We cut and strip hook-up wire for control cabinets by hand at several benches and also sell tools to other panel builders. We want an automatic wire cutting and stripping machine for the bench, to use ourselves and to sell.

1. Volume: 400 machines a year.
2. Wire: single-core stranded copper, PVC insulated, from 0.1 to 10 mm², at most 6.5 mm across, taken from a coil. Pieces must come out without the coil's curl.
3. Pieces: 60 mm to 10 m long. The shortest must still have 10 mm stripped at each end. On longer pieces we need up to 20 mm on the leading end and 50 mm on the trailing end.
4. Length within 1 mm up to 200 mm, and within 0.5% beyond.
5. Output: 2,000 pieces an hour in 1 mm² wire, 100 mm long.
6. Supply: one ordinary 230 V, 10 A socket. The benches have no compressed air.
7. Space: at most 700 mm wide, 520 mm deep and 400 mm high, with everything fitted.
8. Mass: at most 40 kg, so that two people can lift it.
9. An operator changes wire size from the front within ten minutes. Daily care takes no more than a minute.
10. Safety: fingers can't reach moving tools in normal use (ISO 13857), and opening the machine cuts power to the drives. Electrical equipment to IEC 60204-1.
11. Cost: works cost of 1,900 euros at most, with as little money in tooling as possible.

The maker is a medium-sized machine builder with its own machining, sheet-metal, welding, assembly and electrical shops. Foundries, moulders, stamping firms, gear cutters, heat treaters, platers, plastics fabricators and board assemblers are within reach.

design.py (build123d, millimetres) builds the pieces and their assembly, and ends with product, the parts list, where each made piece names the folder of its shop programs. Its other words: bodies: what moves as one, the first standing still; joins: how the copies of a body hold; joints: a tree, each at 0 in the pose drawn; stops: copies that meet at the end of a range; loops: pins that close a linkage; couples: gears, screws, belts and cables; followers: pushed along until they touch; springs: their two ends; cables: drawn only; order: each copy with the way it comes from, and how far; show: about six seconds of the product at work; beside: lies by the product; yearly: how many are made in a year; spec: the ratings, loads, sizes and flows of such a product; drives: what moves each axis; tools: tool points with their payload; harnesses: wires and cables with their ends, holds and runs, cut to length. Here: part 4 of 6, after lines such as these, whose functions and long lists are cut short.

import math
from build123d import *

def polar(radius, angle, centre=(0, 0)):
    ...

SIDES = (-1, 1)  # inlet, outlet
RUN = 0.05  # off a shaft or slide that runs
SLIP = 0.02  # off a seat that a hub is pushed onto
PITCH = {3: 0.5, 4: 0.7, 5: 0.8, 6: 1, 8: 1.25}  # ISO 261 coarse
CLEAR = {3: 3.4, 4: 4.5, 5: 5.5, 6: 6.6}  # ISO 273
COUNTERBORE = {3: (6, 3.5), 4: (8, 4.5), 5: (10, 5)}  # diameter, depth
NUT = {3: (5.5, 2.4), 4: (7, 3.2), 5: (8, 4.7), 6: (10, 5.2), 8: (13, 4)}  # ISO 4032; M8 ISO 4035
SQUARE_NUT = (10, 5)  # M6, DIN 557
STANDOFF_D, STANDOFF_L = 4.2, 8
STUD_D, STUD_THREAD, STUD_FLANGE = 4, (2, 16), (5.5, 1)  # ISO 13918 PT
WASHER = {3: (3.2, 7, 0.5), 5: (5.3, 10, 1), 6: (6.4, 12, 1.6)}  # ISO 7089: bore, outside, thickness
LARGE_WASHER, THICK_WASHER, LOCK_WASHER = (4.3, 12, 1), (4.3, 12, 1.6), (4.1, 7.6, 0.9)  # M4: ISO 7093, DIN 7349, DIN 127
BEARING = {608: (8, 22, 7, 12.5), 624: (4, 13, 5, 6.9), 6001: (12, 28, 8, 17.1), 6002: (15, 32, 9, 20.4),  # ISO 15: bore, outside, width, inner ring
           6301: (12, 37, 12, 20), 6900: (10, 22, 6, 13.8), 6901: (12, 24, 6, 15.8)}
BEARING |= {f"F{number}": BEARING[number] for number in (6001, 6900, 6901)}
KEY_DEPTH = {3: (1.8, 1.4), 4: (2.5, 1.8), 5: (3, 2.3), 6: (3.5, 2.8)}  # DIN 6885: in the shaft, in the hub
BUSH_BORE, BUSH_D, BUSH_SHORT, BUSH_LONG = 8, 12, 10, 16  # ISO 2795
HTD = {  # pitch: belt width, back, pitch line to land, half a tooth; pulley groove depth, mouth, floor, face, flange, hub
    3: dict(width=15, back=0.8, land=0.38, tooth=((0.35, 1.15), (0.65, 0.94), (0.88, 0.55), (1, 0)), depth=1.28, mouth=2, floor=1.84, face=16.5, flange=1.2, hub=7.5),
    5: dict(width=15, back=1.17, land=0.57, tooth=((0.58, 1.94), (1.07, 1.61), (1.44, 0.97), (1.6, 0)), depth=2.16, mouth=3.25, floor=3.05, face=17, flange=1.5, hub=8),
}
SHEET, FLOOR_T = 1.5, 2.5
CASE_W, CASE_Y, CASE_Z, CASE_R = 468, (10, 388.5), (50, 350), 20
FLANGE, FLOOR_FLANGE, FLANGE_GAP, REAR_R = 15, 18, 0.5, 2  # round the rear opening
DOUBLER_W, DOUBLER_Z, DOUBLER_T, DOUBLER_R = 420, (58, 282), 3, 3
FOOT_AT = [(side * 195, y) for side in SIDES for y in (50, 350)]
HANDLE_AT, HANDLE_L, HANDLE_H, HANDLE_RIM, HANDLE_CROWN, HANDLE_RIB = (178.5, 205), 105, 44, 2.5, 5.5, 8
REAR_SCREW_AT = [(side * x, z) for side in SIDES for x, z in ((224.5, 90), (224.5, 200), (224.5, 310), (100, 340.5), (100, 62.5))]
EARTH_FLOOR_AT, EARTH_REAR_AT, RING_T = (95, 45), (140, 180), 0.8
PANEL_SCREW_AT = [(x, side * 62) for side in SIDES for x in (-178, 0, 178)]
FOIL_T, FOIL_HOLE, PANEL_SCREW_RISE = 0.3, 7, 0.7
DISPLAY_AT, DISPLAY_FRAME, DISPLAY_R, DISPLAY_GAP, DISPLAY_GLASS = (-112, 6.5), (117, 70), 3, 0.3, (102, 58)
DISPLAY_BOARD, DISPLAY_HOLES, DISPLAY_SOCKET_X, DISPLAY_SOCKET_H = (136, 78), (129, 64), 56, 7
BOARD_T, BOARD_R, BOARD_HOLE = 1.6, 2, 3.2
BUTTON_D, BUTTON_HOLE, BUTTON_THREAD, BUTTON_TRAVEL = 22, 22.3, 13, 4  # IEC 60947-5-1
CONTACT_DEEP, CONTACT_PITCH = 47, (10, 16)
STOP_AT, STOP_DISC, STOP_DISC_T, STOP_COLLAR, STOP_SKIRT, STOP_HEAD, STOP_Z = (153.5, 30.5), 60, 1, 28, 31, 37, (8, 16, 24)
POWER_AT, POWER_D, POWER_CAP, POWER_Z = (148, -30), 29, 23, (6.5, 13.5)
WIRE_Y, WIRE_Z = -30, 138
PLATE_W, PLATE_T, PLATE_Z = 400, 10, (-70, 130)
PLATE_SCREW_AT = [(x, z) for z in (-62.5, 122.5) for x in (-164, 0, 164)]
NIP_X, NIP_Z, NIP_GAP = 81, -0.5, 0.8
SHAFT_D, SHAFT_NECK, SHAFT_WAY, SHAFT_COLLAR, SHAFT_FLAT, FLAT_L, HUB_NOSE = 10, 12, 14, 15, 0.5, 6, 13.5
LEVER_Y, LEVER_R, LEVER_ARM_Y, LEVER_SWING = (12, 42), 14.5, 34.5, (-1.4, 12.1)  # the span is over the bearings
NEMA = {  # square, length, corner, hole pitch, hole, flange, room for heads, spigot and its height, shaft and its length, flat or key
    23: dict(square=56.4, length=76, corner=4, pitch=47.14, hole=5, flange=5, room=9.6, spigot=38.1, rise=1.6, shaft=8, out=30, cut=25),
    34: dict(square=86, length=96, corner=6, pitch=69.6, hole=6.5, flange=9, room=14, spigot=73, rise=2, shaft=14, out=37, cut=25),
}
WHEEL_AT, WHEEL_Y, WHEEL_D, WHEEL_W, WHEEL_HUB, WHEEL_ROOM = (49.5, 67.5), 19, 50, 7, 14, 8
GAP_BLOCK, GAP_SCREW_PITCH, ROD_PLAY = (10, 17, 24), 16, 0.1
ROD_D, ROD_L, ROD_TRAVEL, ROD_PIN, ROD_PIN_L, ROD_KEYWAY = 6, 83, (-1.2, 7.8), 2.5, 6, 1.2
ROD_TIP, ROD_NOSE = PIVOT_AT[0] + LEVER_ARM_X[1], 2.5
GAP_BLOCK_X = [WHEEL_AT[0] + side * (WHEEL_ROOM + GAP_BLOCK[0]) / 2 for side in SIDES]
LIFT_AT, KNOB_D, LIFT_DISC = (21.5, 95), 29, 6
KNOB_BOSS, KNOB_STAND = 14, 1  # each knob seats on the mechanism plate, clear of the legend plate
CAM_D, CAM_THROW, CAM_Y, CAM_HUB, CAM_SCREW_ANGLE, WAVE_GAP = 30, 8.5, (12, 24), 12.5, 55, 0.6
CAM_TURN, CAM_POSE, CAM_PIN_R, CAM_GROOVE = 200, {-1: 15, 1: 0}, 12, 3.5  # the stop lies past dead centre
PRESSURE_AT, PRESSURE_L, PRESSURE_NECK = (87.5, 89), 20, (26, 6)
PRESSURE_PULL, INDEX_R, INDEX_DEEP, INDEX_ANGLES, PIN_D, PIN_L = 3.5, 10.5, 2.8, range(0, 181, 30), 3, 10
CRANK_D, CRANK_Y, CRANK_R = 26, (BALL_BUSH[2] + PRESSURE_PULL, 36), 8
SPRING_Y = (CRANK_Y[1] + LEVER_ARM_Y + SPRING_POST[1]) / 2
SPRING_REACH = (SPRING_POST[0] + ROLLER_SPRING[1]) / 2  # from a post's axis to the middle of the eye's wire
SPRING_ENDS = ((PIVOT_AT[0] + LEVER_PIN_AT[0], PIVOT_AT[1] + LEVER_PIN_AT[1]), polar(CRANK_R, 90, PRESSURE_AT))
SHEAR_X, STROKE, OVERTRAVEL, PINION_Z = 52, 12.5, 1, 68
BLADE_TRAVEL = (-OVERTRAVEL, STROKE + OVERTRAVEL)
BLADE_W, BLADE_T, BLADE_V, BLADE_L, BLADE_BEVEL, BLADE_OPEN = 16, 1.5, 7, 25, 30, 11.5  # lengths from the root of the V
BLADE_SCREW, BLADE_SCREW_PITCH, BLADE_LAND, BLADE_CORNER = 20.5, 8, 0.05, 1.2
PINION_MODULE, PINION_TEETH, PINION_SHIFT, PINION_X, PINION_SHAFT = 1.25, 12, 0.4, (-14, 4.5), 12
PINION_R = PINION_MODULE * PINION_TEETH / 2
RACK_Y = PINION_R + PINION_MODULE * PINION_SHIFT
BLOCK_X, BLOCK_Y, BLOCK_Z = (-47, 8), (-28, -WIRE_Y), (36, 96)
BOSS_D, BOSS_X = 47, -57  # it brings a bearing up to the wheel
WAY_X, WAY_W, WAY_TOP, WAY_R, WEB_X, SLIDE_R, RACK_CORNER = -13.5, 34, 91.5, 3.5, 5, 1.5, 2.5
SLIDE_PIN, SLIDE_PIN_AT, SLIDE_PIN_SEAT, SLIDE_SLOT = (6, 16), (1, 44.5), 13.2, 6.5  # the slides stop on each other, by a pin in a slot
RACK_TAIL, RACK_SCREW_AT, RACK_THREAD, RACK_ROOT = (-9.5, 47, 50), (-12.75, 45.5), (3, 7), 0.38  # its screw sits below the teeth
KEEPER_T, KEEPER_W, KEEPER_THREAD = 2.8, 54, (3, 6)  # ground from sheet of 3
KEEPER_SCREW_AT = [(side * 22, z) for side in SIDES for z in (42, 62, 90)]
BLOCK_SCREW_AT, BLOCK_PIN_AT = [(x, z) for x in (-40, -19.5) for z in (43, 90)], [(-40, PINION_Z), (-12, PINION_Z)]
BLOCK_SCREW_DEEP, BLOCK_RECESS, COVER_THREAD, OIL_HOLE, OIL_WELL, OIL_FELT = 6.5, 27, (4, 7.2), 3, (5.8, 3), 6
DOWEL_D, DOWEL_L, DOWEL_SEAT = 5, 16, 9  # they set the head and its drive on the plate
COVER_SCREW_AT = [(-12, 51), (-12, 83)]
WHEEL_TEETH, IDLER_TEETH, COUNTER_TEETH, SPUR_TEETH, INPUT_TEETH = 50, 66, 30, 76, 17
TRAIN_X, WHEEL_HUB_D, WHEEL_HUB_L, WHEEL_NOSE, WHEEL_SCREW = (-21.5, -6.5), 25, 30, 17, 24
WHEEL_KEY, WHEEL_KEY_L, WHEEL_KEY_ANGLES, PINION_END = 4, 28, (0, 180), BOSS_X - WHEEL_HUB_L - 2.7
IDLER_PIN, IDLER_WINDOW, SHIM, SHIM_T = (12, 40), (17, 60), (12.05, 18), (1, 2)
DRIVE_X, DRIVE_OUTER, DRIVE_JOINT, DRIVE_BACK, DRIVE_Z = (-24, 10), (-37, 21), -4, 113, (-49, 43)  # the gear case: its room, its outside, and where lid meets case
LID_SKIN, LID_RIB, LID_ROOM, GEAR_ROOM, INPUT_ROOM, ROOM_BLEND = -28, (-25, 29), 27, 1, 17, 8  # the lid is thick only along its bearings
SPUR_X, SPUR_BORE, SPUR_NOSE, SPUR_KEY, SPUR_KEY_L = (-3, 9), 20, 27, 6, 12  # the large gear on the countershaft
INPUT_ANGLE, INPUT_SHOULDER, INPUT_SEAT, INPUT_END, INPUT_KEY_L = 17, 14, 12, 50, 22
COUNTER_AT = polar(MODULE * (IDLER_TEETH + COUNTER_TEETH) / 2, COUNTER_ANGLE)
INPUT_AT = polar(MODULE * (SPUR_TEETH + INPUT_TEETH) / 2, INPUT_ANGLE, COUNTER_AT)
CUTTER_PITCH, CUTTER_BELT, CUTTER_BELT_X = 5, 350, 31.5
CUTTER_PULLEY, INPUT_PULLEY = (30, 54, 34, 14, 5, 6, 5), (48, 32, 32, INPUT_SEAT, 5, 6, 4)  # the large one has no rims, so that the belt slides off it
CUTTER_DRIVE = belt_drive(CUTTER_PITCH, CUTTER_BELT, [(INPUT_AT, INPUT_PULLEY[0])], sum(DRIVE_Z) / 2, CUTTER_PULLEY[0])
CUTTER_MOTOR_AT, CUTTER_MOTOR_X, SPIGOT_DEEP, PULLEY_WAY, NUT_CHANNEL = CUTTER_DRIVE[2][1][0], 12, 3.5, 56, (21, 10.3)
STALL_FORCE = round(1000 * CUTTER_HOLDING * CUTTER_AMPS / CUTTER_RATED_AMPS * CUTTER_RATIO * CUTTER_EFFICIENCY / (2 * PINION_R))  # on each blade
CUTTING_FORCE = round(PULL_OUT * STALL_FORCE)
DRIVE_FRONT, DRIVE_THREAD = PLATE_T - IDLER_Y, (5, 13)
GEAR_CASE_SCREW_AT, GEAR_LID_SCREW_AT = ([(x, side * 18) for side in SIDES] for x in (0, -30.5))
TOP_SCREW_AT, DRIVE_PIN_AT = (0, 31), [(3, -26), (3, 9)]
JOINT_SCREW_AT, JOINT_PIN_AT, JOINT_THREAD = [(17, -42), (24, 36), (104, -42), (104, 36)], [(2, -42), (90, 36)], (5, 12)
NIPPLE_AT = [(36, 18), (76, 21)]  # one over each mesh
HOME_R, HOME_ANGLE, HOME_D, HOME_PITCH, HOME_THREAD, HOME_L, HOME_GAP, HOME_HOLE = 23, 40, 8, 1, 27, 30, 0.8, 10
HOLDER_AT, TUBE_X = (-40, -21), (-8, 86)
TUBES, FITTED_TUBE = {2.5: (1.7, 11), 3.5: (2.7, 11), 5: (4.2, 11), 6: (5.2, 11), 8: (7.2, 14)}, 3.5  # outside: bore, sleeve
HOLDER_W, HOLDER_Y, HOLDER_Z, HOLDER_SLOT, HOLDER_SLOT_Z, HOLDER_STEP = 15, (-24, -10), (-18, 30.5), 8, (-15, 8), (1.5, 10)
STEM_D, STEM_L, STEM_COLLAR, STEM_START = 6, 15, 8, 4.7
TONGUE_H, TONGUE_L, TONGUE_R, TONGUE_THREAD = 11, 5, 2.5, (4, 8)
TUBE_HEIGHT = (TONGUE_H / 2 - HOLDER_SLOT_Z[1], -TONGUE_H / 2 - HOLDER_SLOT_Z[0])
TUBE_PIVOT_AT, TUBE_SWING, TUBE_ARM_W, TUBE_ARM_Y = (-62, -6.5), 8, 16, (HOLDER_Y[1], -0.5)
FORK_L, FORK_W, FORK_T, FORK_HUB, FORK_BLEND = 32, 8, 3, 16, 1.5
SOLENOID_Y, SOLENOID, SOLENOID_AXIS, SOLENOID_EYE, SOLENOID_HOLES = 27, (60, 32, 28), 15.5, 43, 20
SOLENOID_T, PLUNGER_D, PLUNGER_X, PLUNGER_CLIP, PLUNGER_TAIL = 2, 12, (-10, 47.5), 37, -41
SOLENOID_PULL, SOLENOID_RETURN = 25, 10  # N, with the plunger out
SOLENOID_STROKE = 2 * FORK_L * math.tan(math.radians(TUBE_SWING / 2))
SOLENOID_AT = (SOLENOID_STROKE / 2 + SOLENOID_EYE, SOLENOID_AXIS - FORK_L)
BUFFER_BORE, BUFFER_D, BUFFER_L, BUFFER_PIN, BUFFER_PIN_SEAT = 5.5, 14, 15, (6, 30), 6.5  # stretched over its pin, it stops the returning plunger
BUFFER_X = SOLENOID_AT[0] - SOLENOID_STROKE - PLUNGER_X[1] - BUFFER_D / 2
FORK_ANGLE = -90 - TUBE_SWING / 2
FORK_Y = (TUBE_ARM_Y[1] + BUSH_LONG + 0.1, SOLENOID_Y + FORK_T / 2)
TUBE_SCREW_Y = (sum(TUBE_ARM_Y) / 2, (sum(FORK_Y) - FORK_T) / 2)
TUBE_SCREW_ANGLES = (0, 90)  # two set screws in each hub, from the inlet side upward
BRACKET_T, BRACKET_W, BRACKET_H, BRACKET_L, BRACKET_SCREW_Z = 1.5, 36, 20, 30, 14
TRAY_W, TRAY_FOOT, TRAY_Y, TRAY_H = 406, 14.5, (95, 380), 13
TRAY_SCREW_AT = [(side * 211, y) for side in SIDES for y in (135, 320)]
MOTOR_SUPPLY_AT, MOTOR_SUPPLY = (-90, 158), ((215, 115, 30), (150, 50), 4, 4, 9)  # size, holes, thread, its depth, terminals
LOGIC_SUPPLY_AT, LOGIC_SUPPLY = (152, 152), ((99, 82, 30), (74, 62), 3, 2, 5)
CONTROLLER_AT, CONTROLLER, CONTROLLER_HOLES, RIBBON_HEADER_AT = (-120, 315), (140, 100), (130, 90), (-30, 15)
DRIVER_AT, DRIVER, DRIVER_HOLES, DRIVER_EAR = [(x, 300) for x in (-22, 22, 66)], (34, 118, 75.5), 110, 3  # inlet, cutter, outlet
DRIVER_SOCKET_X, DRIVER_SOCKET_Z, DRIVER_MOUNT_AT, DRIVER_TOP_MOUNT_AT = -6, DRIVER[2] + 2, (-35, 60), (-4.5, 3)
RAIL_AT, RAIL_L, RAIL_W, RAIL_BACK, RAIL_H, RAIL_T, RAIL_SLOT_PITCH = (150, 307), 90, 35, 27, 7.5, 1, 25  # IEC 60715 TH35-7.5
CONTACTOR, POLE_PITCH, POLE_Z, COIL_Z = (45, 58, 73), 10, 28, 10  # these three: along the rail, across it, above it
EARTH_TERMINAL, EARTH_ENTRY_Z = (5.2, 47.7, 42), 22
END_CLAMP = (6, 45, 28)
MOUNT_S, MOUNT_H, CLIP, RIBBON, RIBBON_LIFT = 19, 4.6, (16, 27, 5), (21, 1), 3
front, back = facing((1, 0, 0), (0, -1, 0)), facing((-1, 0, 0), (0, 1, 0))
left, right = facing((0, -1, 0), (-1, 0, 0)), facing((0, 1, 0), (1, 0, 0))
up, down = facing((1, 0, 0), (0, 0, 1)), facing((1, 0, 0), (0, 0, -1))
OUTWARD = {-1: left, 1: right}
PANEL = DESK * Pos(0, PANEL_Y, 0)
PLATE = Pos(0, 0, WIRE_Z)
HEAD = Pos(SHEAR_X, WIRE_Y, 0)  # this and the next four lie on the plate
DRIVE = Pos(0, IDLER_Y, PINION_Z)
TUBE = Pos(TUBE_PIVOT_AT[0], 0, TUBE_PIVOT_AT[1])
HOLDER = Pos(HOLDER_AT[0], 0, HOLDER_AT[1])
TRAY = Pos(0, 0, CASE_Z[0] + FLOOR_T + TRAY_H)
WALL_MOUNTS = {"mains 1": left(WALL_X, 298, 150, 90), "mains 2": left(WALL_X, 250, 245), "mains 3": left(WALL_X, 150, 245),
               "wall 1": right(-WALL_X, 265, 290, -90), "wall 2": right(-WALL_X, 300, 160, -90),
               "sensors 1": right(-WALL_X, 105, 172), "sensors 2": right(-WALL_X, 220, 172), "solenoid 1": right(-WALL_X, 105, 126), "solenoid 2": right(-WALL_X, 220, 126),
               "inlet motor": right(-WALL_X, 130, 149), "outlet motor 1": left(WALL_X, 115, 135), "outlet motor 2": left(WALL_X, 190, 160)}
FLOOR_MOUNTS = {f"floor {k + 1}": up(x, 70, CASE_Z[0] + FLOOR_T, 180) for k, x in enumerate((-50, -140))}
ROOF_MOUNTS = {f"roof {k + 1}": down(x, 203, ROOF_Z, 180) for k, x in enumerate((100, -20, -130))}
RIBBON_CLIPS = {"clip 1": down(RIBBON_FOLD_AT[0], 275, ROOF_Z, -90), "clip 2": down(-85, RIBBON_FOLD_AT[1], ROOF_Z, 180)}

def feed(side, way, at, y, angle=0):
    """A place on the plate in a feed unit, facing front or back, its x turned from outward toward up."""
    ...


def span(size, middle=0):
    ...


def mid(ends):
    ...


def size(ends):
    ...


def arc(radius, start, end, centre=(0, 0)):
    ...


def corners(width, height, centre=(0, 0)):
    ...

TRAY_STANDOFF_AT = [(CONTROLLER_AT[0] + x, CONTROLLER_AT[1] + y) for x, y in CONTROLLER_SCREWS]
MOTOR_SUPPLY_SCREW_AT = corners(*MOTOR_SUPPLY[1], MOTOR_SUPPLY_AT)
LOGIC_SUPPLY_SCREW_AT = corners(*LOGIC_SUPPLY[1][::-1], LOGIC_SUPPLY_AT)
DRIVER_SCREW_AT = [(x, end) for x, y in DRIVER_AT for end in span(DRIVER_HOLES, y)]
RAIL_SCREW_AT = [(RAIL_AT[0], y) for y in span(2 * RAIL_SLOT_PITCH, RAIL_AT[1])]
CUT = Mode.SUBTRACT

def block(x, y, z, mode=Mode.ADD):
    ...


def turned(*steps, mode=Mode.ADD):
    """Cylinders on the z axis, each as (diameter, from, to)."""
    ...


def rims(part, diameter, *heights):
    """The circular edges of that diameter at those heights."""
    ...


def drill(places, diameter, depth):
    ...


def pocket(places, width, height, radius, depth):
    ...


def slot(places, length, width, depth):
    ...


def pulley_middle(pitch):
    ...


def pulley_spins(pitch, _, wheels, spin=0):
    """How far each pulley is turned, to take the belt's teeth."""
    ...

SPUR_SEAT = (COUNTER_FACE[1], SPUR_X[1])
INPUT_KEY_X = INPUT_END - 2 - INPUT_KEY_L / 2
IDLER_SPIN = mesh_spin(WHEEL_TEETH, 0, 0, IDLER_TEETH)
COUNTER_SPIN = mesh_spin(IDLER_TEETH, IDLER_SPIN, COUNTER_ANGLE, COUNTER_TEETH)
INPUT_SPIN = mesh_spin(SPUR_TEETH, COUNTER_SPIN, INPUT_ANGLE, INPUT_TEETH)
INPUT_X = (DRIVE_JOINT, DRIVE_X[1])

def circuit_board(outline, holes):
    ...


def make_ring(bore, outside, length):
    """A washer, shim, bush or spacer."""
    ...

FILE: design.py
def make_rail():
    """Along x, its back on z = 0."""
    with BuildPart() as rail:
        block(span(RAIL_L), span(RAIL_BACK), (0, RAIL_H))
        block(span(RAIL_L), span(RAIL_W), (RAIL_H - RAIL_T, RAIL_H))
        block(span(RAIL_L), span(RAIL_BACK - 2 * RAIL_T), (RAIL_T, RAIL_H), CUT)
        slot([up(k * RAIL_SLOT_PITCH, 0, RAIL_T) for k in (-1, 0, 1)], 15, CLEAR[4], RAIL_T)
    return rail.part


def rail_housing(width, length, height):
    """A housing whose foot hooks under the rail's flanges; their top is z = 0."""
    block(span(width), span(length), (-5.5, height))
    block(span(width), span(RAIL_W - 3), (-RAIL_H, 0), CUT)
    block(span(width), span(RAIL_W + 0.2), (-RAIL_T - 0.2, 0), CUT)


def make_contactor():
    """Three poles and an auxiliary contact; the load's and the coil's terminals are at +y."""
    width, length, height = CONTACTOR
    nose, shoulder = 35, height - 22
    with BuildPart() as contactor:
        rail_housing(*CONTACTOR)
        for side in SIDES:
            block(span(width), (side * nose / 2, side * length), (shoulder, height), CUT)
        with GridLocations(POLE_PITCH, length, 4, 2):
            block(span(8), span(16), span(5, POLE_Z), CUT)
        with GridLocations(POLE_PITCH, mid((nose, length)), 4, 2):
            turned((7, shoulder - 10, shoulder), mode=CUT)
        for x in span(POLE_PITCH, POLE_PITCH):
            block(span(6, x), span(16, length / 2), span(4, COIL_Z), CUT)
    return contactor.part


def make_earth_terminal():
    _, length, height = EARTH_TERMINAL
    with BuildPart() as terminal:
        rail_housing(*EARTH_TERMINAL)
        chamfer(terminal.edges().filter_by(Axis.X).group_by(Axis.Z)[-1], 8)
        drill([front(0, -length / 2, EARTH_ENTRY_Z), back(0, length / 2, EARTH_ENTRY_Z)] + [up(0, y, height) for y in span(22)], 4, 12)
    return terminal.part


def make_end_clamp():
    with BuildPart() as clamp:
        rail_housing(*END_CLAMP)
        chamfer(clamp.edges().filter_by(Axis.X).group_by(Axis.Z)[-1], 5)
        for side in SIDES:  # its claws
            block(span(END_CLAMP[0]), (side * (RAIL_W / 2 - 1.5), side * (RAIL_W / 2 + 1)), (-RAIL_T - 1, -RAIL_T))
    return clamp.part


def make_tie_mount():
    with BuildPart() as mount:
        block(span(MOUNT_S), span(MOUNT_S), (0, 1.8))
        fillet(mount.edges().filter_by(Axis.Z), 2)
        block(span(9), span(9), (0, MOUNT_H))
        with PolarLocations(0, 2, angular_range=180):
            block(span(MOUNT_S), span(4), (1.8, MOUNT_H - 1.2), CUT)
    return mount.part


def make_ribbon_clip():
    """Shut; the ribbon runs along x."""
    with BuildPart() as clip:
        block(span(CLIP[0]), span(CLIP[1]), (0, CLIP[2]))
        fillet(clip.edges().filter_by(Axis.X).group_by(Axis.Z)[-1], 1.5)
        block(span(CLIP[0]), span(RIBBON[0]), span(RIBBON[1], RIBBON_LIFT), CUT)
    return clip.part


def make_display():
    """The top of its board lies on z = 0."""
    face = STANDOFF_L + FOIL_T
    with BuildPart() as display:
        with Locations((0, 0, -BOARD_T)):
            add(circuit_board(DISPLAY_BOARD, corners(*DISPLAY_HOLES)))
        with BuildSketch():
            RectangleRounded(*DISPLAY_FRAME, DISPLAY_R)
        extrude(amount=face)
        block(span(DISPLAY_GLASS[0]), span(DISPLAY_GLASS[1]), (face - 1, face), CUT)
        block(span(6, DISPLAY_SOCKET_X), span(12.5), (-BOARD_T - DISPLAY_SOCKET_H, -BOARD_T))  # JST XH, four-way
    return display.part


def make_button_body(collar, height):
    """The collar seats on z = 0."""
    with BuildPart() as body:
        turned((collar, 0, height), (BUTTON_D, -BUTTON_THREAD, 0))
        turned((BUTTON_D - 4, -BUTTON_TRAVEL, height), mode=CUT)
    return body.part

def make_stop_head():
    collar, skirt, top = STOP_Z
    with BuildPart() as head:
        with BuildSketch(Plane.XZ) as section:
            with BuildLine():
                side = Polyline((0, top), (0, collar - 1), (STOP_SKIRT / 2, collar - 1), (STOP_SKIRT / 2, skirt), (STOP_HEAD / 2, skirt), (STOP_HEAD / 2, top - 3))
                TangentArc(side @ 0, side @ 1, tangent=(1, 0))
            make_face()
            fillet(section.vertices().group_by(Axis.X)[-1], 2)
        revolve(axis=Axis.Z)
        turned((STOP_COLLAR + 0.4, 0, collar + BUTTON_TRAVEL), mode=CUT)
        turned((BUTTON_D - 4.2, 0, skirt))
        with BuildSketch(Plane.XY.offset(top - 1.5)):  # arrows for the release
            for angle in range(0, 360, 120):
                SlotArc(arc(11.5, angle, angle + 80), 1.5)
        extrude(amount=2, mode=CUT)
    return head.part


def make_power_bezel():
    with BuildPart() as bezel:
        turned((POWER_D, *POWER_Z))
        fillet(rims(bezel, POWER_D, POWER_Z[1]), 1.5)
        turned((POWER_CAP + 0.4, *POWER_Z), mode=CUT)
    return bezel.part


def make_power_cap():
    with BuildPart() as cap:
        turned((POWER_CAP, POWER_Z[0] + BUTTON_TRAVEL, POWER_Z[1] - 0.5), (BUTTON_D - 4.2, 0, POWER_Z[1] - 1))
    return cap.part


def make_button_nut():
    with BuildPart() as nut:
        add(make_ring(BUTTON_D, 29, 6))
        with PolarLocations(14.5, 12):
            turned((3, 0, 6), mode=CUT)
    return nut.part


def make_button_contacts():
    """Two blocks, clipped on the body's end; their push-in terminals are wired from behind."""
    with BuildPart() as contacts:
        block(span(29.5), span(29.5), (-BUTTON_THREAD - 6, -BUTTON_THREAD))
        fillet(contacts.edges().filter_by(Axis.Z), 2)
        with GridLocations(CONTACT_PITCH[0], 0, 2, 1):
            block(span(CONTACT_PITCH[0] - 0.3), span(38), (-CONTACT_DEEP, -BUTTON_THREAD - 6))
        drill([down(x, y, -CONTACT_DEEP) for x, y in corners(*CONTACT_PITCH)], 4, 10)
        pocket([down(x, y, -CONTACT_DEEP) for x, y in corners(CONTACT_PITCH[0], 28)], 4, 3, 0.5, 2)  # release keys
    return contacts.part


# ---- Where each copy sits, in the order of assembly
PLACES, BODIES, JOINS, BESIDE = {}, {"frame": []}, [], []
STEPS, HOLDERS, EARTHS = {}, {}, {}  # the copies that the wiring names
JOINTS, STOPS, COUPLES, FOLLOWERS, LOOPS, SPRINGS, DRIVES = [], [], [], [], [], [], []
FRONT, BACK, LEFT, RIGHT, UP, DOWN = (0, -1, 0), (0, 1, 0), (-1, 0, 0), (1, 0, 0), (0, 0, 1), (0, 0, -1)
END = {-1: "inlet", 1: "outlet"}
LAID_ON = {"in_place": "wound"}  # the belts are endless, and go over the free ends of their shafts


def point(place):
    return [round(v, 4) for v in place.position]


def axis(place):
    return [round(v, 6) for v in place.z_axis.direction]


def across(place):
    return [round(v, 6) for v in place.x_axis.direction]


def on(copy, place=Location()):
    """A place in a copy's own frame."""
    piece, number = copy.rsplit("-", 1)
    return PLACES[piece][int(number) - 1] * place


class Stage:
    """What is put together on its own. Its places lie in one frame, and its copies belong to one body unless another is named."""

    def __init__(self, name, frame=PLATE, body="frame"):
        self.name, self.frame, self.body, self.steps = name, frame, body, []

    def copy(self, piece, place, body=None, **joins):
        PLACES.setdefault(piece, []).append(self.frame * place)
        name = f"{piece}-{len(PLACES[piece])}"
        BODIES.setdefault(body or self.body, []).append(name)
        JOINS.extend([name, other, kind] for kind, other in joins.items())
        return name

    def step(self, copies, way, travel=40):
        """A way is the direction that the copies come from, or the words for another way in."""
        how = way if isinstance(way, dict) else {"from": list(way), "travel": travel}
        self.steps.append({"put": copies, **(how if self.steps else {})})
        return copies

    def put(self, piece, *places, way=None, travel=40, body=None, **joins):
        """Copies come along their own z unless a way is given. Returns the last one."""
        return self.step([self.copy(piece, place, body, **joins) for place in places], way or axis(self.frame * places[0]), travel)[-1]

    def unit(self, place, *parts, way=None, travel=40):
        """The parts of a bought unit, each as (piece, body)."""
        return self.step([self.copy(piece, place, body) for piece, body in parts], way or axis(self.frame * place), travel)

    def bearing(self, number, place, housing, shaft_body, travel=60):
        """Pressed into its housing. Returns the inner ring."""
        outer, inner = self.unit(place, (f"Bearing {number} outer", None), (f"Bearing {number} inner", shaft_body), travel=travel)
        JOINS.append([outer, housing, "press"])
        return inner

    def floating_bearing(self, number, place, shaft, shaft_body):
        """Pressed onto its shaft; the housing then slides over the outer ring."""
        _, inner = self.unit(place, (f"Bearing {number} outer", None), (f"Bearing {number} inner", shaft_body), travel=60)
        JOINS.append([inner, shaft, "press"])

    def washered(self, piece, thread, places, body=None):
        """Screws or nuts, each on a plain washer."""
        self.put(f"Washer M{thread}", *places, body=body)
        self.put(piece, *[place * Pos(0, 0, WASHER[thread][2]) for place in places], body=body)

    def set_screw(self, thread, length, hub, radius, angle=0, body=None):
        """Radial in a hub, with its tip at that radius."""
        return self.put(f"Set screw M{thread}x{length}", hub * Rot(0, 0, angle) * right(radius + length, 0, 0), travel=length + 8, body=body)

    def pulley(self, piece, pitch, sizes, place, way, body):
        """The place is the middle of its teeth. One set screw bears on the flat or key, the other on the shaft."""
        *_, bore, screw, length, key = sizes
        hub = place * Pos(0, 0, -pulley_middle(pitch))
        name = self.put(piece, hub, way=way, body=body)
        for angle, rise in ((0, key - KEY_DEPTH[key][0] if key else -SHAFT_FLAT), (90, -SLIP / 2)):
            self.set_screw(screw, length, hub * Pos(0, 0, HTD[pitch]["hub"] / 2), bore / 2 + rise, angle, body)
        return name

    def key(self, key, length, shaft, diameter, body):
        return self.put(f"Key {key}x{length}", shaft * right(diameter / 2 - KEY_DEPTH[key][0], 0, 0, 90), body=body)

    def stick(self, piece, places, ground, then=()):
        """Self-adhesive holders for the wiring, each under its name. Inside the case, their way out goes on by further moves."""
        for name, place in places.items():
            HOLDERS[name] = self.put(piece, place, way={"path": [[20 * v for v in axis(self.frame * place)], *then]}, glue=ground)

    def earth(self, place, sheet, *tiers):
        """A stud, welded to the bare sheet and masked for coating. Each tier of rings has a lock washer and a nut of its own."""
        stud = self.put("Earth stud", place, weld=sheet)
        self.put("Thick washer M4", place * Pos(0, 0, STUD_FLANGE[1]))
        level = STUD_FLANGE[1] + THICK_WASHER[2]
        for rings in tiers:
            for name in rings:
                EARTHS[name] = stud, level
                level += RING_T
            self.put("Lock washer M4", place * Pos(0, 0, level))
            level += LOCK_WASHER[2]
            self.put("Nut M4", place * Pos(0, 0, level))
            level += NUT[4][1]

    def take(self, other, way, travel=80):
        self.steps.append({"group": other.name, "steps": other.steps})
        self.step([f"@{other.name}"], way, travel)

    def joint(self, name, kind, place, limits=None, on="frame", stops=(), **more):
        """A joint along the place's z that moves the body of the same name; stops are the pairs that meet at its two ends."""
        JOINTS.append({"name": name, "type": kind, "on": on, "moves": name, "at": point(self.frame * place), "axis": axis(self.frame * place),
                       **({"range": limits} if limits else {}), **more})
        STOPS.extend({"joint": name, "at": limit, "between": pair} for limit, pair in zip(limits or (), stops) if pair)

    def spring(self, name, first, start, second, end):
        SPRINGS.append({"copy": name, "from": [first, point(self.frame * start)], "to": [second, point(self.frame * end)]})


def press(shaft, *rings):
    JOINS.extend([ring, shaft, "press"] for ring in rings)


def retain(shaft, *rings):
    JOINS.extend([ring, shaft, "glue"] for ring in rings)


def couple(follows, drive, *between, **how):
    COUPLES.append({"follows": follows, "drive": drive, "between": list(between), **how})


def build_case(machine):
    """The seams are TIG-welded and ground flush, the two frames spot-welded; the case is then coated."""
    floor = machine.put("Case floor", Location())
    machine.earth(up(*EARTH_FLOOR_AT, CASE_Z[0] + FLOOR_T), floor, ["floor"])
    machine.put("Clinch nut M6", *[up(x, y, CASE_Z[0] + FLOOR_T) for x, y in FOOT_AT], press=floor)
    machine.put("Clinch nut M3", *[front(x, CASE_Y[1] - FLOOR_T, z) for x, z in REAR_SCREW_AT if z < CASE_Z[0] + FLOOR_FLANGE], press=floor)
    sides = Stage("wall", Location())
    wall = sides.put("Case wall", Location())
    behind = CASE_Y[0] + SHEET + DOUBLER_T
    doubler = sides.put("Window frame", front(0, behind, 0), way=BACK, weld=wall)
    sides.put("Clinch nut M5", *[PLATE * back(x, behind, z) for x, z in PLATE_SCREW_AT], press=doubler)
    sides.put("Clinch nut M3", *[front(x, CASE_Y[1] - SHEET, z) for x, z in REAR_SCREW_AT if abs(x) > CASE_W / 2 - FLANGE], press=wall)
    machine.take(sides, UP)
    roof = Stage("roof", Location())
    top = roof.put("Case top", Location(), weld=wall)
    roof.put("Clinch nut M3", *[front(x, CASE_Y[1] - SHEET, z) for x, z in REAR_SCREW_AT if z > CASE_Z[1] - FLANGE], press=top)
    frame = roof.put("Panel frame", PANEL * down(0, 0, -SHEET), weld=top)
    roof.put("Clinch nut M3", *[PANEL * down(x, y, -2 * SHEET) for x, y in PANEL_SCREW_AT], press=frame)
    machine.take(roof, UP)
    JOINS.append([wall, floor, "weld"])
    machine.put("Foot", *[up(x, y, CASE_Z[0]) for x, y in FOOT_AT], way=DOWN)
    for side in SIDES:
        machine.put("Handle", OUTWARD[side](side * CASE_W / 2, *HANDLE_AT), snap=wall)
    for piece, places, ground in (("Tie mount", FLOOR_MOUNTS, floor), ("Tie mount", WALL_MOUNTS, wall), ("Tie mount", ROOF_MOUNTS, top), ("Ribbon clip", RIBBON_CLIPS, top)):
        machine.stick(piece, places, ground, [[0, size(CASE_Y), 0]])


def build_electrics(machine):
    stage = Stage("electrics", TRAY)
    tray = stage.put("Electrics tray", Location())
    stage.put("Clinch nut M4", *[up(x, y, SHEET - TRAY_H) for x, y in TRAY_SCREW_AT], press=tray)
    stage.put("Clinch nut M4", *[down(x, y, -SHEET) for x, y in DRIVER_SCREW_AT + RAIL_SCREW_AT], press=tray)
    posts = [up(x, y, -SHEET) for x, y in TRAY_STANDOFF_AT]
    stage.put("Stand-off M3x8", *posts, way=DOWN, press=tray)
    stage.put("Motor supply", up(*MOTOR_SUPPLY_AT, 0))
    stage.put("Pan screw M4x5", *[down(x, y, -SHEET) for x, y in MOTOR_SUPPLY_SCREW_AT])
    stage.put("Logic supply", up(*LOGIC_SUPPLY_AT, 0, 90))
    stage.put("Pan screw M3x3", *[down(x, y, -SHEET) for x, y in LOGIC_SUPPLY_SCREW_AT])
    stage.put("Stepper driver", *[up(x, y, 0) for x, y in DRIVER_AT])
    stage.put("Pan screw M4x8", *[up(x, y, DRIVER_EAR) for x, y in DRIVER_SCREW_AT])
    stage.stick("Tie mount", {"driver 1": Pos(*DRIVER_AT[0]) * left(-DRIVER[0] / 2, *DRIVER_MOUNT_AT, 135)}, "Stepper driver-1")
    stage.stick("Tie mount", {"driver 2": Pos(*DRIVER_AT[1]) * up(*DRIVER_TOP_MOUNT_AT, DRIVER[2])}, "Stepper driver-2")
    rail, row = stage.put("Mounting rail", up(*RAIL_AT, 0, 90)), up(*RAIL_AT, RAIL_H, 90)
    stage.put("Pan screw M4x8", *[up(x, y, RAIL_T) for x, y in RAIL_SCREW_AT])
    clamp, terminal = ("End clamp", END_CLAMP[0], {"clamp": rail}), ("Earth terminal", EARTH_TERMINAL[0], {})
    devices = [clamp, terminal, terminal, terminal, clamp, ("Contactor", CONTACTOR[0], {}), clamp]
    edge = -sum(width for _, width, _ in devices) / 2
    for piece, width, joins in devices:
        stage.put(piece, row * Pos(edge + width / 2, 0), way=BACK, travel=RAIL_L + 10, **joins)
        edge += width
    stage.put("Controller board", up(*CONTROLLER_AT, STANDOFF_L - SHEET))
    STEPS["tray"] = stage.put("Pan screw M3x6", *[post * Pos(0, 0, STANDOFF_L + BOARD_T) for post in posts])
    machine.take(stage, {"path": [[0, 0, 20], [0, 310, 0]]})
    machine.put("Pan screw M4x8", *[down(x, y, CASE_Z[0]) for x, y in TRAY_SCREW_AT])


def build_cutter_drive(mechanism):
    """Motor, belt 30:48, gears 17:76 and 30:66 in a case that is packed with lithium EP grease.
    The belt runs outside, and slides off with the motor's pulley through the rear opening. Returns the idler, and the motor's two parts."""
    stage = Stage("cutter drive", PLATE * DRIVE)
    idle, counter, first = right(0, 0, 0, IDLER_SPIN), right(0, *COUNTER_AT, COUNTER_SPIN), right(0, *INPUT_AT, INPUT_SPIN)
    rotor = right(0, *CUTTER_MOTOR_AT, pulley_spins(*CUTTER_DRIVE, INPUT_SPIN)[1])
    axles = {"input shaft": (6001, INPUT_AT, DRIVE_JOINT), "countershaft": (6002, COUNTER_AT, DRIVE_X[0])}
    case = stage.put("Gear case", right(0, 0, 0))
    stage.put("Dowel 12x40", left(mid(TRAIN_X) + IDLER_PIN[1] / 2, 0, 0), press=case)
    stage.put("Dowel 5x16", *[left(DRIVE_JOINT + DOWEL_L / 2, *at) for at in JOINT_PIN_AT], press=case)
    stage.put("Dowel 5x16", *[front(x, DRIVE_FRONT + DOWEL_L / 2, z) for x, z in DRIVE_PIN_AT], press=case)
    fixed = {body: stage.bearing(number, left(DRIVE_X[1] + BEARING[number][2], *at), case, body) for body, (number, at, _) in axles.items()}
    cluster = Stage("countershaft", stage.frame, "countershaft")
    shafts = {"input shaft": stage.put("Input shaft", first, way=LEFT, travel=90, body="input shaft"), "countershaft": cluster.put("Countershaft", counter)}
    cluster.key(SPUR_KEY, SPUR_KEY_L, counter * Pos(0, 0, mid(SPUR_SEAT)), SPUR_BORE, "countershaft")
    spur = cluster.put("Counter gear", counter * Pos(0, 0, SPUR_SEAT[0]), press=shafts["countershaft"])
    stage.take(cluster, LEFT)
    stage.put("Shim 12x1", left(DRIVE_JOINT, 0, 0))
    gear, between = Stage("idler", stage.frame, "idler"), span(SHIM_T[1], mid(TRAIN_X))
    idler = gear.put("Idler", idle * Pos(0, 0, TRAIN_X[0]))
    gear.bearing("F6001", left(between[0], 0, 0), idler, "frame")
    gear.put("Shim 12x2", right(between[0], 0, 0), body="frame")
    gear.bearing("F6001", right(between[1], 0, 0), idler, "frame")
    stage.take(gear, LEFT)
    stage.put("Shim 12x1", right(DRIVE_X[0], 0, 0), way=LEFT)
    for body, (number, at, x) in axles.items():
        press(shafts[body], fixed[body])
        stage.floating_bearing(number, left(x, *at), shafts[body], body)

    side = Stage("gear case lid", stage.frame)
    side.put("Gear case lid", right(0, 0, 0))
    for number, at, x in axles.values():
        side.put(f"Wave washer {number}", left(x - BEARING[number][2], *at), way=RIGHT)
    side.put("Home sensor", right(TRAIN_X[0] - HOME_GAP, *polar(HOME_R, HOME_ANGLE)), way=LEFT)
    side.put("Home sensor nut", left(DRIVE_OUTER[0], *polar(HOME_R, HOME_ANGLE)))
    side.put("Grease nipple", *[left(DRIVE_OUTER[0], *at) for at in NIPPLE_AT])
    stage.take(side, LEFT)
    stage.put("Cap screw M5x30", *[left(LID_SKIN + COUNTERBORE[5][1], *at) for at in JOINT_SCREW_AT])

    stage.key(INPUT_PULLEY[6], INPUT_KEY_L, first * Pos(0, 0, INPUT_KEY_X), INPUT_SEAT, "input shaft")
    large = stage.pulley("Input pulley", CUTTER_PITCH, INPUT_PULLEY, first * down(0, 0, CUTTER_BELT_X), RIGHT, "input shaft")
    flange = rotor * Pos(0, 0, CUTTER_MOTOR_X)
    parts = stage.step([stage.copy("Cutter motor", right(CUTTER_MOTOR_X, *CUTTER_MOTOR_AT, 90)), stage.copy("Cutter motor shaft", flange, "cutter rotor")], LEFT, 80)
    bolts = corners(NEMA[34]["pitch"], NEMA[34]["pitch"], CUTTER_MOTOR_AT)
    stage.put("Square nut M6", *[right(DRIVE_OUTER[1] - SQUARE_NUT[1], *at) for at in bolts])
    stage.washered("Cap screw M6x20", 6, [left(CUTTER_MOTOR_X - NEMA[34]["flange"], *at) for at in bolts])
    small = stage.pulley("Cutter motor pulley", CUTTER_PITCH, CUTTER_PULLEY, rotor * down(0, 0, CUTTER_BELT_X), RIGHT, "cutter rotor")
    belt = stage.put("Cutter belt", right(CUTTER_BELT_X, 0, 0), way=LAID_ON)

    mechanism.take(stage, BACK)
    mechanism.put("Cap screw M5x16", front(TOP_SCREW_AT[0], COUNTERBORE[5][1], PINION_Z + TOP_SCREW_AT[1]))
    mechanism.put("Cap screw M5x20", *[front(x, 0, PINION_Z + z) for x, z in GEAR_CASE_SCREW_AT + GEAR_LID_SCREW_AT])
    for name, place, x in (("idler", idle, mid(TRAIN_X)), ("countershaft", counter, mid(DRIVE_X)), ("input shaft", first, mid(INPUT_X)), ("cutter rotor", flange, 0)):
        stage.joint(name, "hinge", place * Pos(0, 0, x))
    couple("countershaft", "idler", shafts["countershaft"], idler, ratio=-IDLER_TEETH / COUNTER_TEETH)
    couple("input shaft", "countershaft", shafts["input shaft"], spur, ratio=-SPUR_TEETH / INPUT_TEETH)
    couple("cutter rotor", "input shaft", small, large, belt=belt)
    return idler, parts


def build_cutter(mechanism):
    """One pinion between two racks closes the blades on the wire's middle."""
    idler, motor = build_cutter_drive(mechanism)
    stage, spindle = Stage("cutter head", PLATE * HEAD), right(0, 0, PINION_Z)
    body = stage.put("Cutter block", Location())
    stage.put("Dowel 5x16", *[back(x, BLOCK_Y[1] - DOWEL_L / 2, z) for x, z in BLOCK_PIN_AT], press=body)
    stage.put("Oil felt", up(0, 0, BLOCK_Z[1] - OIL_WELL[1]), press=body)
    near = stage.bearing("F6901", spindle * Pos(0, 0, PINION_X[0] - BEARING[6901][2]), body, "pinion")
    pinion = stage.put("Pinion shaft", spindle, travel=110, body="pinion")
    press(pinion, near)
    retain(pinion, stage.bearing(6301, spindle * down(0, 0, BOSS_X + BEARING[6301][2]), body, "pinion"))
    hub = spindle * down(0, 0, BOSS_X)
    for angle in WHEEL_KEY_ANGLES:
        stage.key(WHEEL_KEY, WHEEL_KEY_L, hub * up(0, 0, WHEEL_HUB_L / 2, angle), PINION_SHAFT, "pinion")
    wheel = stage.put("Cutter wheel", hub, body="pinion")
    stage.put("Circlip 12", hub * Pos(0, 0, WHEEL_HUB_L), body="pinion")
    for angle in WHEEL_KEY_ANGLES:
        stage.set_screw(4, 5, hub * Pos(0, 0, WHEEL_SCREW), PINION_SHAFT / 2 + WHEEL_KEY - KEY_DEPTH[WHEEL_KEY][0], angle, "pinion")

    slides = {}
    for name, piece, hand, seat in (("blades", "Upper slide", 1, right(0, 0, BLADE_OPEN, 180)), ("lower blade", "Lower slide", -1, left(0, 0, -BLADE_OPEN))):
        carrier = Stage(piece.lower(), stage.frame, name)
        slides[hand] = carrier.put(piece, Location())
        if hand < 0:
            rack = carrier.put("Front rack", Location(), way=LEFT)
            carrier.put("Sunk screw M3x8", right(BLOCK_X[1] - RUN, *RACK_SCREW_AT))
        else:
            pin = carrier.put("Dowel 6x16", right(WEB_X - SLIDE_PIN_SEAT, *SLIDE_PIN_AT), glue=slides[hand])
        carrier.put("Blade", seat, way=LEFT)
        carrier.washered("Blade screw M3x5", 3, [left(min(0, hand * BLADE_T), y, hand * (BLADE_OPEN + BLADE_SCREW)) for y in span(BLADE_SCREW_PITCH)])
        stage.take(carrier, RIGHT)
    stage.put("Keeper", right(BLOCK_X[1], 0, 0))
    stage.put("Sunk screw M3x8", *[right(BLOCK_X[1] + KEEPER_T, y, z) for y, z in KEEPER_SCREW_AT])
    mechanism.take(stage, FRONT)
    mechanism.put("Cap screw M5x60", *[HEAD * front(x, BLOCK_Y[0] + BLOCK_SCREW_DEEP, z) for x, z in BLOCK_SCREW_AT], travel=70)
    mechanism.put("Cutter cover", HEAD, way=FRONT, travel=70)
    mechanism.put("Pan screw M4x8", *[HEAD * front(x, BLOCK_Y[0] - SHEET, z) for x, z in COVER_SCREW_AT])

    # At either end the slides stop on each other, so the two racks' forces on the pinion cancel there as they do in a cut.
    ends, per_degree = 2 * [[pin, slides[-1]]], math.radians(PINION_R)
    stage.joint("blades", "slide", down(0, RACK_Y, PINION_Z), list(BLADE_TRAVEL), stops=ends)
    stage.joint("lower blade", "slide", up(WEB_X, 0, PINION_Z), list(BLADE_TRAVEL), stops=ends)
    stage.joint("pinion", "hinge", spindle * Pos(0, 0, mid(BLOCK_X)))
    couple("pinion", "blades", pinion, slides[1], ratio=-1 / per_degree)
    couple("lower blade", "pinion", rack, pinion, ratio=-per_degree)
    couple("idler", "pinion", idler, wheel, ratio=-WHEEL_TEETH / IDLER_TEETH)
    # The drive moves both slides, so each blade has half of its force. It slows to 12 mm/s in thick wire; the top speed is for the idle strokes.
    DRIVES.append({"joint": "blades", "by": motor, "rated": 2 * CUTTING_FORCE, "peak": 2 * STALL_FORCE, "speed": 60, "brake": False})


def tube_set(diameter, frame, body="frame"):
    """The frame's z runs with the wire, and its x along the stem. Returns the stage, and its copies."""
    stage = Stage(f"tube {diameter}", frame, body)
    sleeve = stage.put(f"Tube sleeve {diameter}", Location())
    stem = stage.put("Tube stem", right(STEM_START, 0, 0), solder=sleeve)  # silver braze, by torch, in a jig that holds the flat
    tube = stage.put(f"Guide tube {diameter}", Pos(0, 0, TUBE_X[0]), glue=sleeve)  # retaining compound, which leaves the tube hard
    return stage, [sleeve, stem, tube]


def build_guide_tube(mechanism, plate):
    stage = Stage("guide tube", PLATE * TUBE, "guide tube")
    stage.steps = mechanism.steps
    stage.put("Bush 8x16", back(0, TUBE_ARM_Y[1], 0), body="frame", press=plate)
    root = back(BUFFER_X, PLATE_T - BUFFER_PIN_SEAT, -FORK_L)
    pin = stage.put("Dowel 6x30", root, body="frame", press=plate)
    stage.put("Tube shaft", back(0, 0, 0), way=FRONT)
    arm = stage.put("Tube arm", Location(), way=FRONT)
    stage.put("Tube fork", front(0, FORK_Y[1], 0), way=BACK)
    for y in TUBE_SCREW_Y:
        for angle in TUBE_SCREW_ANGLES:
            stage.set_screw(4, 4, back(0, y, 0), BUSH_BORE / 2 - SHAFT_FLAT, angle)

    magnet, base = Stage("solenoid", stage.frame), down(SOLENOID_AT[0], SOLENOID_Y, SOLENOID_AT[1], 180)
    out, seat = base * Pos(SOLENOID_STROKE, 0, 0), base * right(SOLENOID[0] / 2, 0, SOLENOID_AXIS)
    frame, plunger, spring = magnet.step([magnet.copy("Solenoid", base), magnet.copy("Solenoid plunger", out, "solenoid"), magnet.copy("Solenoid spring", seat)], UP)
    eye = out * back(SOLENOID_EYE, 0, SOLENOID_AXIS)
    magnet.put("Dowel 3x10", eye * Pos(0, 0, -PIN_L / 2), body="solenoid", press=plunger)
    magnet.put("Solenoid bracket", up(SOLENOID_AT[0], PLATE_T, SOLENOID_AT[1]))
    magnet.put("Pan screw M3x4", *[up(x, SOLENOID_Y, SOLENOID_AT[1] + BRACKET_T) for x in span(SOLENOID_HOLES, SOLENOID_AT[0])])
    stage.take(magnet, {"path": [[-0.7, 0, -10], [0, 0, -60]]})
    screws = [back(x, PLATE_T + BRACKET_T, SOLENOID_AT[1] + BRACKET_SCREW_Z) for x in span(SOLENOID_HOLES, SOLENOID_AT[0])]
    stage.washered("Cap screw M3x8", 3, screws, "frame")
    buffer = stage.put("Plunger buffer", root * Pos(0, 0, BUFFER_PIN[1] - BUFFER_L), body="frame", press=pin)

    mount = Stage("tube holder", PLATE * HOLDER, "guide tube")
    mount.steps = mechanism.steps
    holder = mount.put("Tube holder", Location(), way=FRONT, body="tube height")
    washer = mount.put("Thick washer M4", front(0, HOLDER_Y[0], 0))
    mount.put("Cap screw M4x16", front(0, HOLDER_Y[0] - THICK_WASHER[2], 0))
    mount.take(tube_set(FITTED_TUBE, mount.frame * right(0, WIRE_Y, -HOLDER_AT[1]), "tube height")[0], FRONT)
    mount.set_screw(4, 6, back(0, mid(HOLDER_Y), -HOLDER_AT[1]), STEM_D / 2 - SHAFT_FLAT, 90, "tube height")

    ends = ([plunger, buffer], [plunger, frame])
    stage.joint("solenoid", "slide", right(*eye.position), [0, SOLENOID_STROKE], stops=ends)
    stage.joint("guide tube", "hinge", front(0, BUSH_LONG / 2, 0), [0, TUBE_SWING])
    mount.joint("tube height", "slide", up(0, HOLDER_Y[1] - TONGUE_L / 2, 0), list(TUBE_HEIGHT), on="guide tube", stops=2 * [[holder, arm]], holds_by=[washer, holder])
    stage.spring(spring, "frame", seat, "solenoid", out * Pos(PLUNGER_CLIP, 0, SOLENOID_AXIS))
    along = polar(1, FORK_ANGLE)
    LOOPS.append({"type": "slot", "between": ["guide tube", "solenoid"], "at": point(stage.frame * eye), "axis": list(BACK), "along": [along[0], 0, along[1]]})
    DRIVES.append({"joint": "solenoid", "by": [frame, plunger], "rated": SOLENOID_PULL, "peak": SOLENOID_PULL, "speed": 90, "brake": False})

def build_feed_controls(mechanism, plate, side, lever):
    """Lift knob, gap wheel and pressure knob."""
    lift, wheel, rod, pressure, arm = (f"{END[side]} {name}" for name in ("lift knob", "gap wheel", "gap rod", "pressure knob", "lever"))
    mechanism.put("Bush 8x10", feed(side, back, LIFT_AT, 0), press=plate)
    bush = mechanism.put("Ball bush", feed(side, back, PRESSURE_AT, 0), press=plate)
    mechanism.put(f"{END[side].title()} legend plate", front(side * NIP_X, 0, 0), glue=plate)

    pose = CAM_POSE[side]
    mechanism.put("Lift knob", feed(side, front, LIFT_AT, 0, pose + CAM_SCREW_ANGLE - side * 90), body=lift)
    washer = mechanism.put("Wave washer M8", feed(side, back, LIFT_AT, PLATE_T))
    stage, hub = Stage(f"{END[side]} cam", body=lift), feed(side, back, LIFT_AT, CAM_Y[0], pose)
    cam = stage.put("Lift cam", hub)
    pin = stage.put("Dowel 3x10", hub * Pos(CAM_PIN_R, 0, -PIN_L / 2), way=FRONT, press=cam)
    mechanism.take(stage, BACK)
    for hand, radius in ((-side, BUSH_BORE / 2 - SHAFT_FLAT), (side, (BUSH_BORE - RUN) / 2)):
        mechanism.set_screw(4, 10, hub * Pos(0, 0, size(CAM_Y) / 2), radius, hand * CAM_SCREW_ANGLE, lift)
    rising = front if side > 0 else back
    mechanism.joint(lift, "hinge", feed(side, rising, LIFT_AT, PLATE_T / 2), [-pose, CAM_TURN - pose], stops=2 * [[pin, plate]], holds_by=[washer, cam])

    stage, outward = Stage(f"{END[side]} gap screw"), OUTWARD[side](side * NIP_X, WHEEL_Y, WHEEL_AT[1], 90 - side * 90)
    screw = stage.put("Gap rod", outward * Pos(0, 0, ROD_TIP), body=rod)
    nut = stage.put("Gap wheel", outward * Pos(0, 0, WHEEL_AT[0]), body=wheel)
    inner, _ = [stage.put("Gap block", feed(side, back, (x, WHEEL_AT[1]), PLATE_T), way=(hand * side, 0, 0)) for hand, x in zip(SIDES, GAP_BLOCK_X)]
    key = stage.put("Dowel 2.5x6", feed(side, back, (GAP_BLOCK_X[0], WHEEL_AT[1]), PLATE_T + GAP_BLOCK[1] - ROD_PIN_L), press=inner)
    mechanism.take(stage, BACK)
    mechanism.put("Cap screw M3x25", *[feed(side, back, (x, z), PLATE_T + GAP_BLOCK[1]) for x in GAP_BLOCK_X for z in span(GAP_SCREW_PITCH, WHEEL_AT[1])])
    mechanism.joint(wheel, "hinge", outward * Pos(0, 0, WHEEL_AT[0]), [360 * end / PITCH[ROD_D] for end in ROD_TRAVEL])
    mechanism.joint(rod, "slide", outward * down(0, 0, WHEEL_AT[0]), list(ROD_TRAVEL), stops=2 * [[screw, key]])
    couple(rod, wheel, screw, nut, ratio=PITCH[ROD_D] / 360)
    FOLLOWERS.append({"joint": arm, "between": [lever, screw, cam], "toward": -1})

    stage, face = Stage(pressure, body=pressure), feed(side, front, PRESSURE_AT, -KNOB_STAND, 90)
    knob = stage.put("Pressure knob", face)
    index = stage.put("Dowel 3x10", face * Pos(INDEX_R, 0, -KNOB_STAND - INDEX_DEEP), way=BACK, press=knob)
    mechanism.take(stage, FRONT)
    seat, hub = feed(side, back, PRESSURE_AT, PLATE_T), feed(side, back, PRESSURE_AT, CRANK_Y[0], 90)
    mechanism.spring(mechanism.put("Knob spring", seat), "frame", seat, pressure, hub)
    crank = mechanism.put("Pressure crank", hub, body=pressure)
    mechanism.set_screw(4, 6, hub * Pos(0, 0, size(CRANK_Y) / 2), BUSH_BORE / 2 - SHAFT_FLAT, 180, pressure)
    mechanism.joint(pressure, "turn-slide", face, {"slide": [0, PRESSURE_PULL], "turn": [-90, 90]}, after={f"{pressure}.slide": PRESSURE_PULL}, holds_by=[index, plate])
    STOPS.extend({"joint": f"{pressure}.slide", "at": at, "between": pair} for at, pair in ((0, [knob, plate]), (PRESSURE_PULL, [crank, bush])))
    start, end = (feed(side, back, at, SPRING_Y) for at in SPRING_ENDS)
    reach = (end.position - start.position).normalized() * SPRING_REACH
    along = Location(Plane(start.position - reach, Vector(BACK).cross(reach), reach))
    mechanism.spring(mechanism.put("Roller spring", along, way=UP), arm, along, pressure, Pos(end.position + reach))
    for at, y, body in zip(SPRING_ENDS, (LEVER_ARM_Y, CRANK_Y[1]), (arm, pressure)):
        mechanism.put("Spring post", feed(side, back, at, y), body=body)
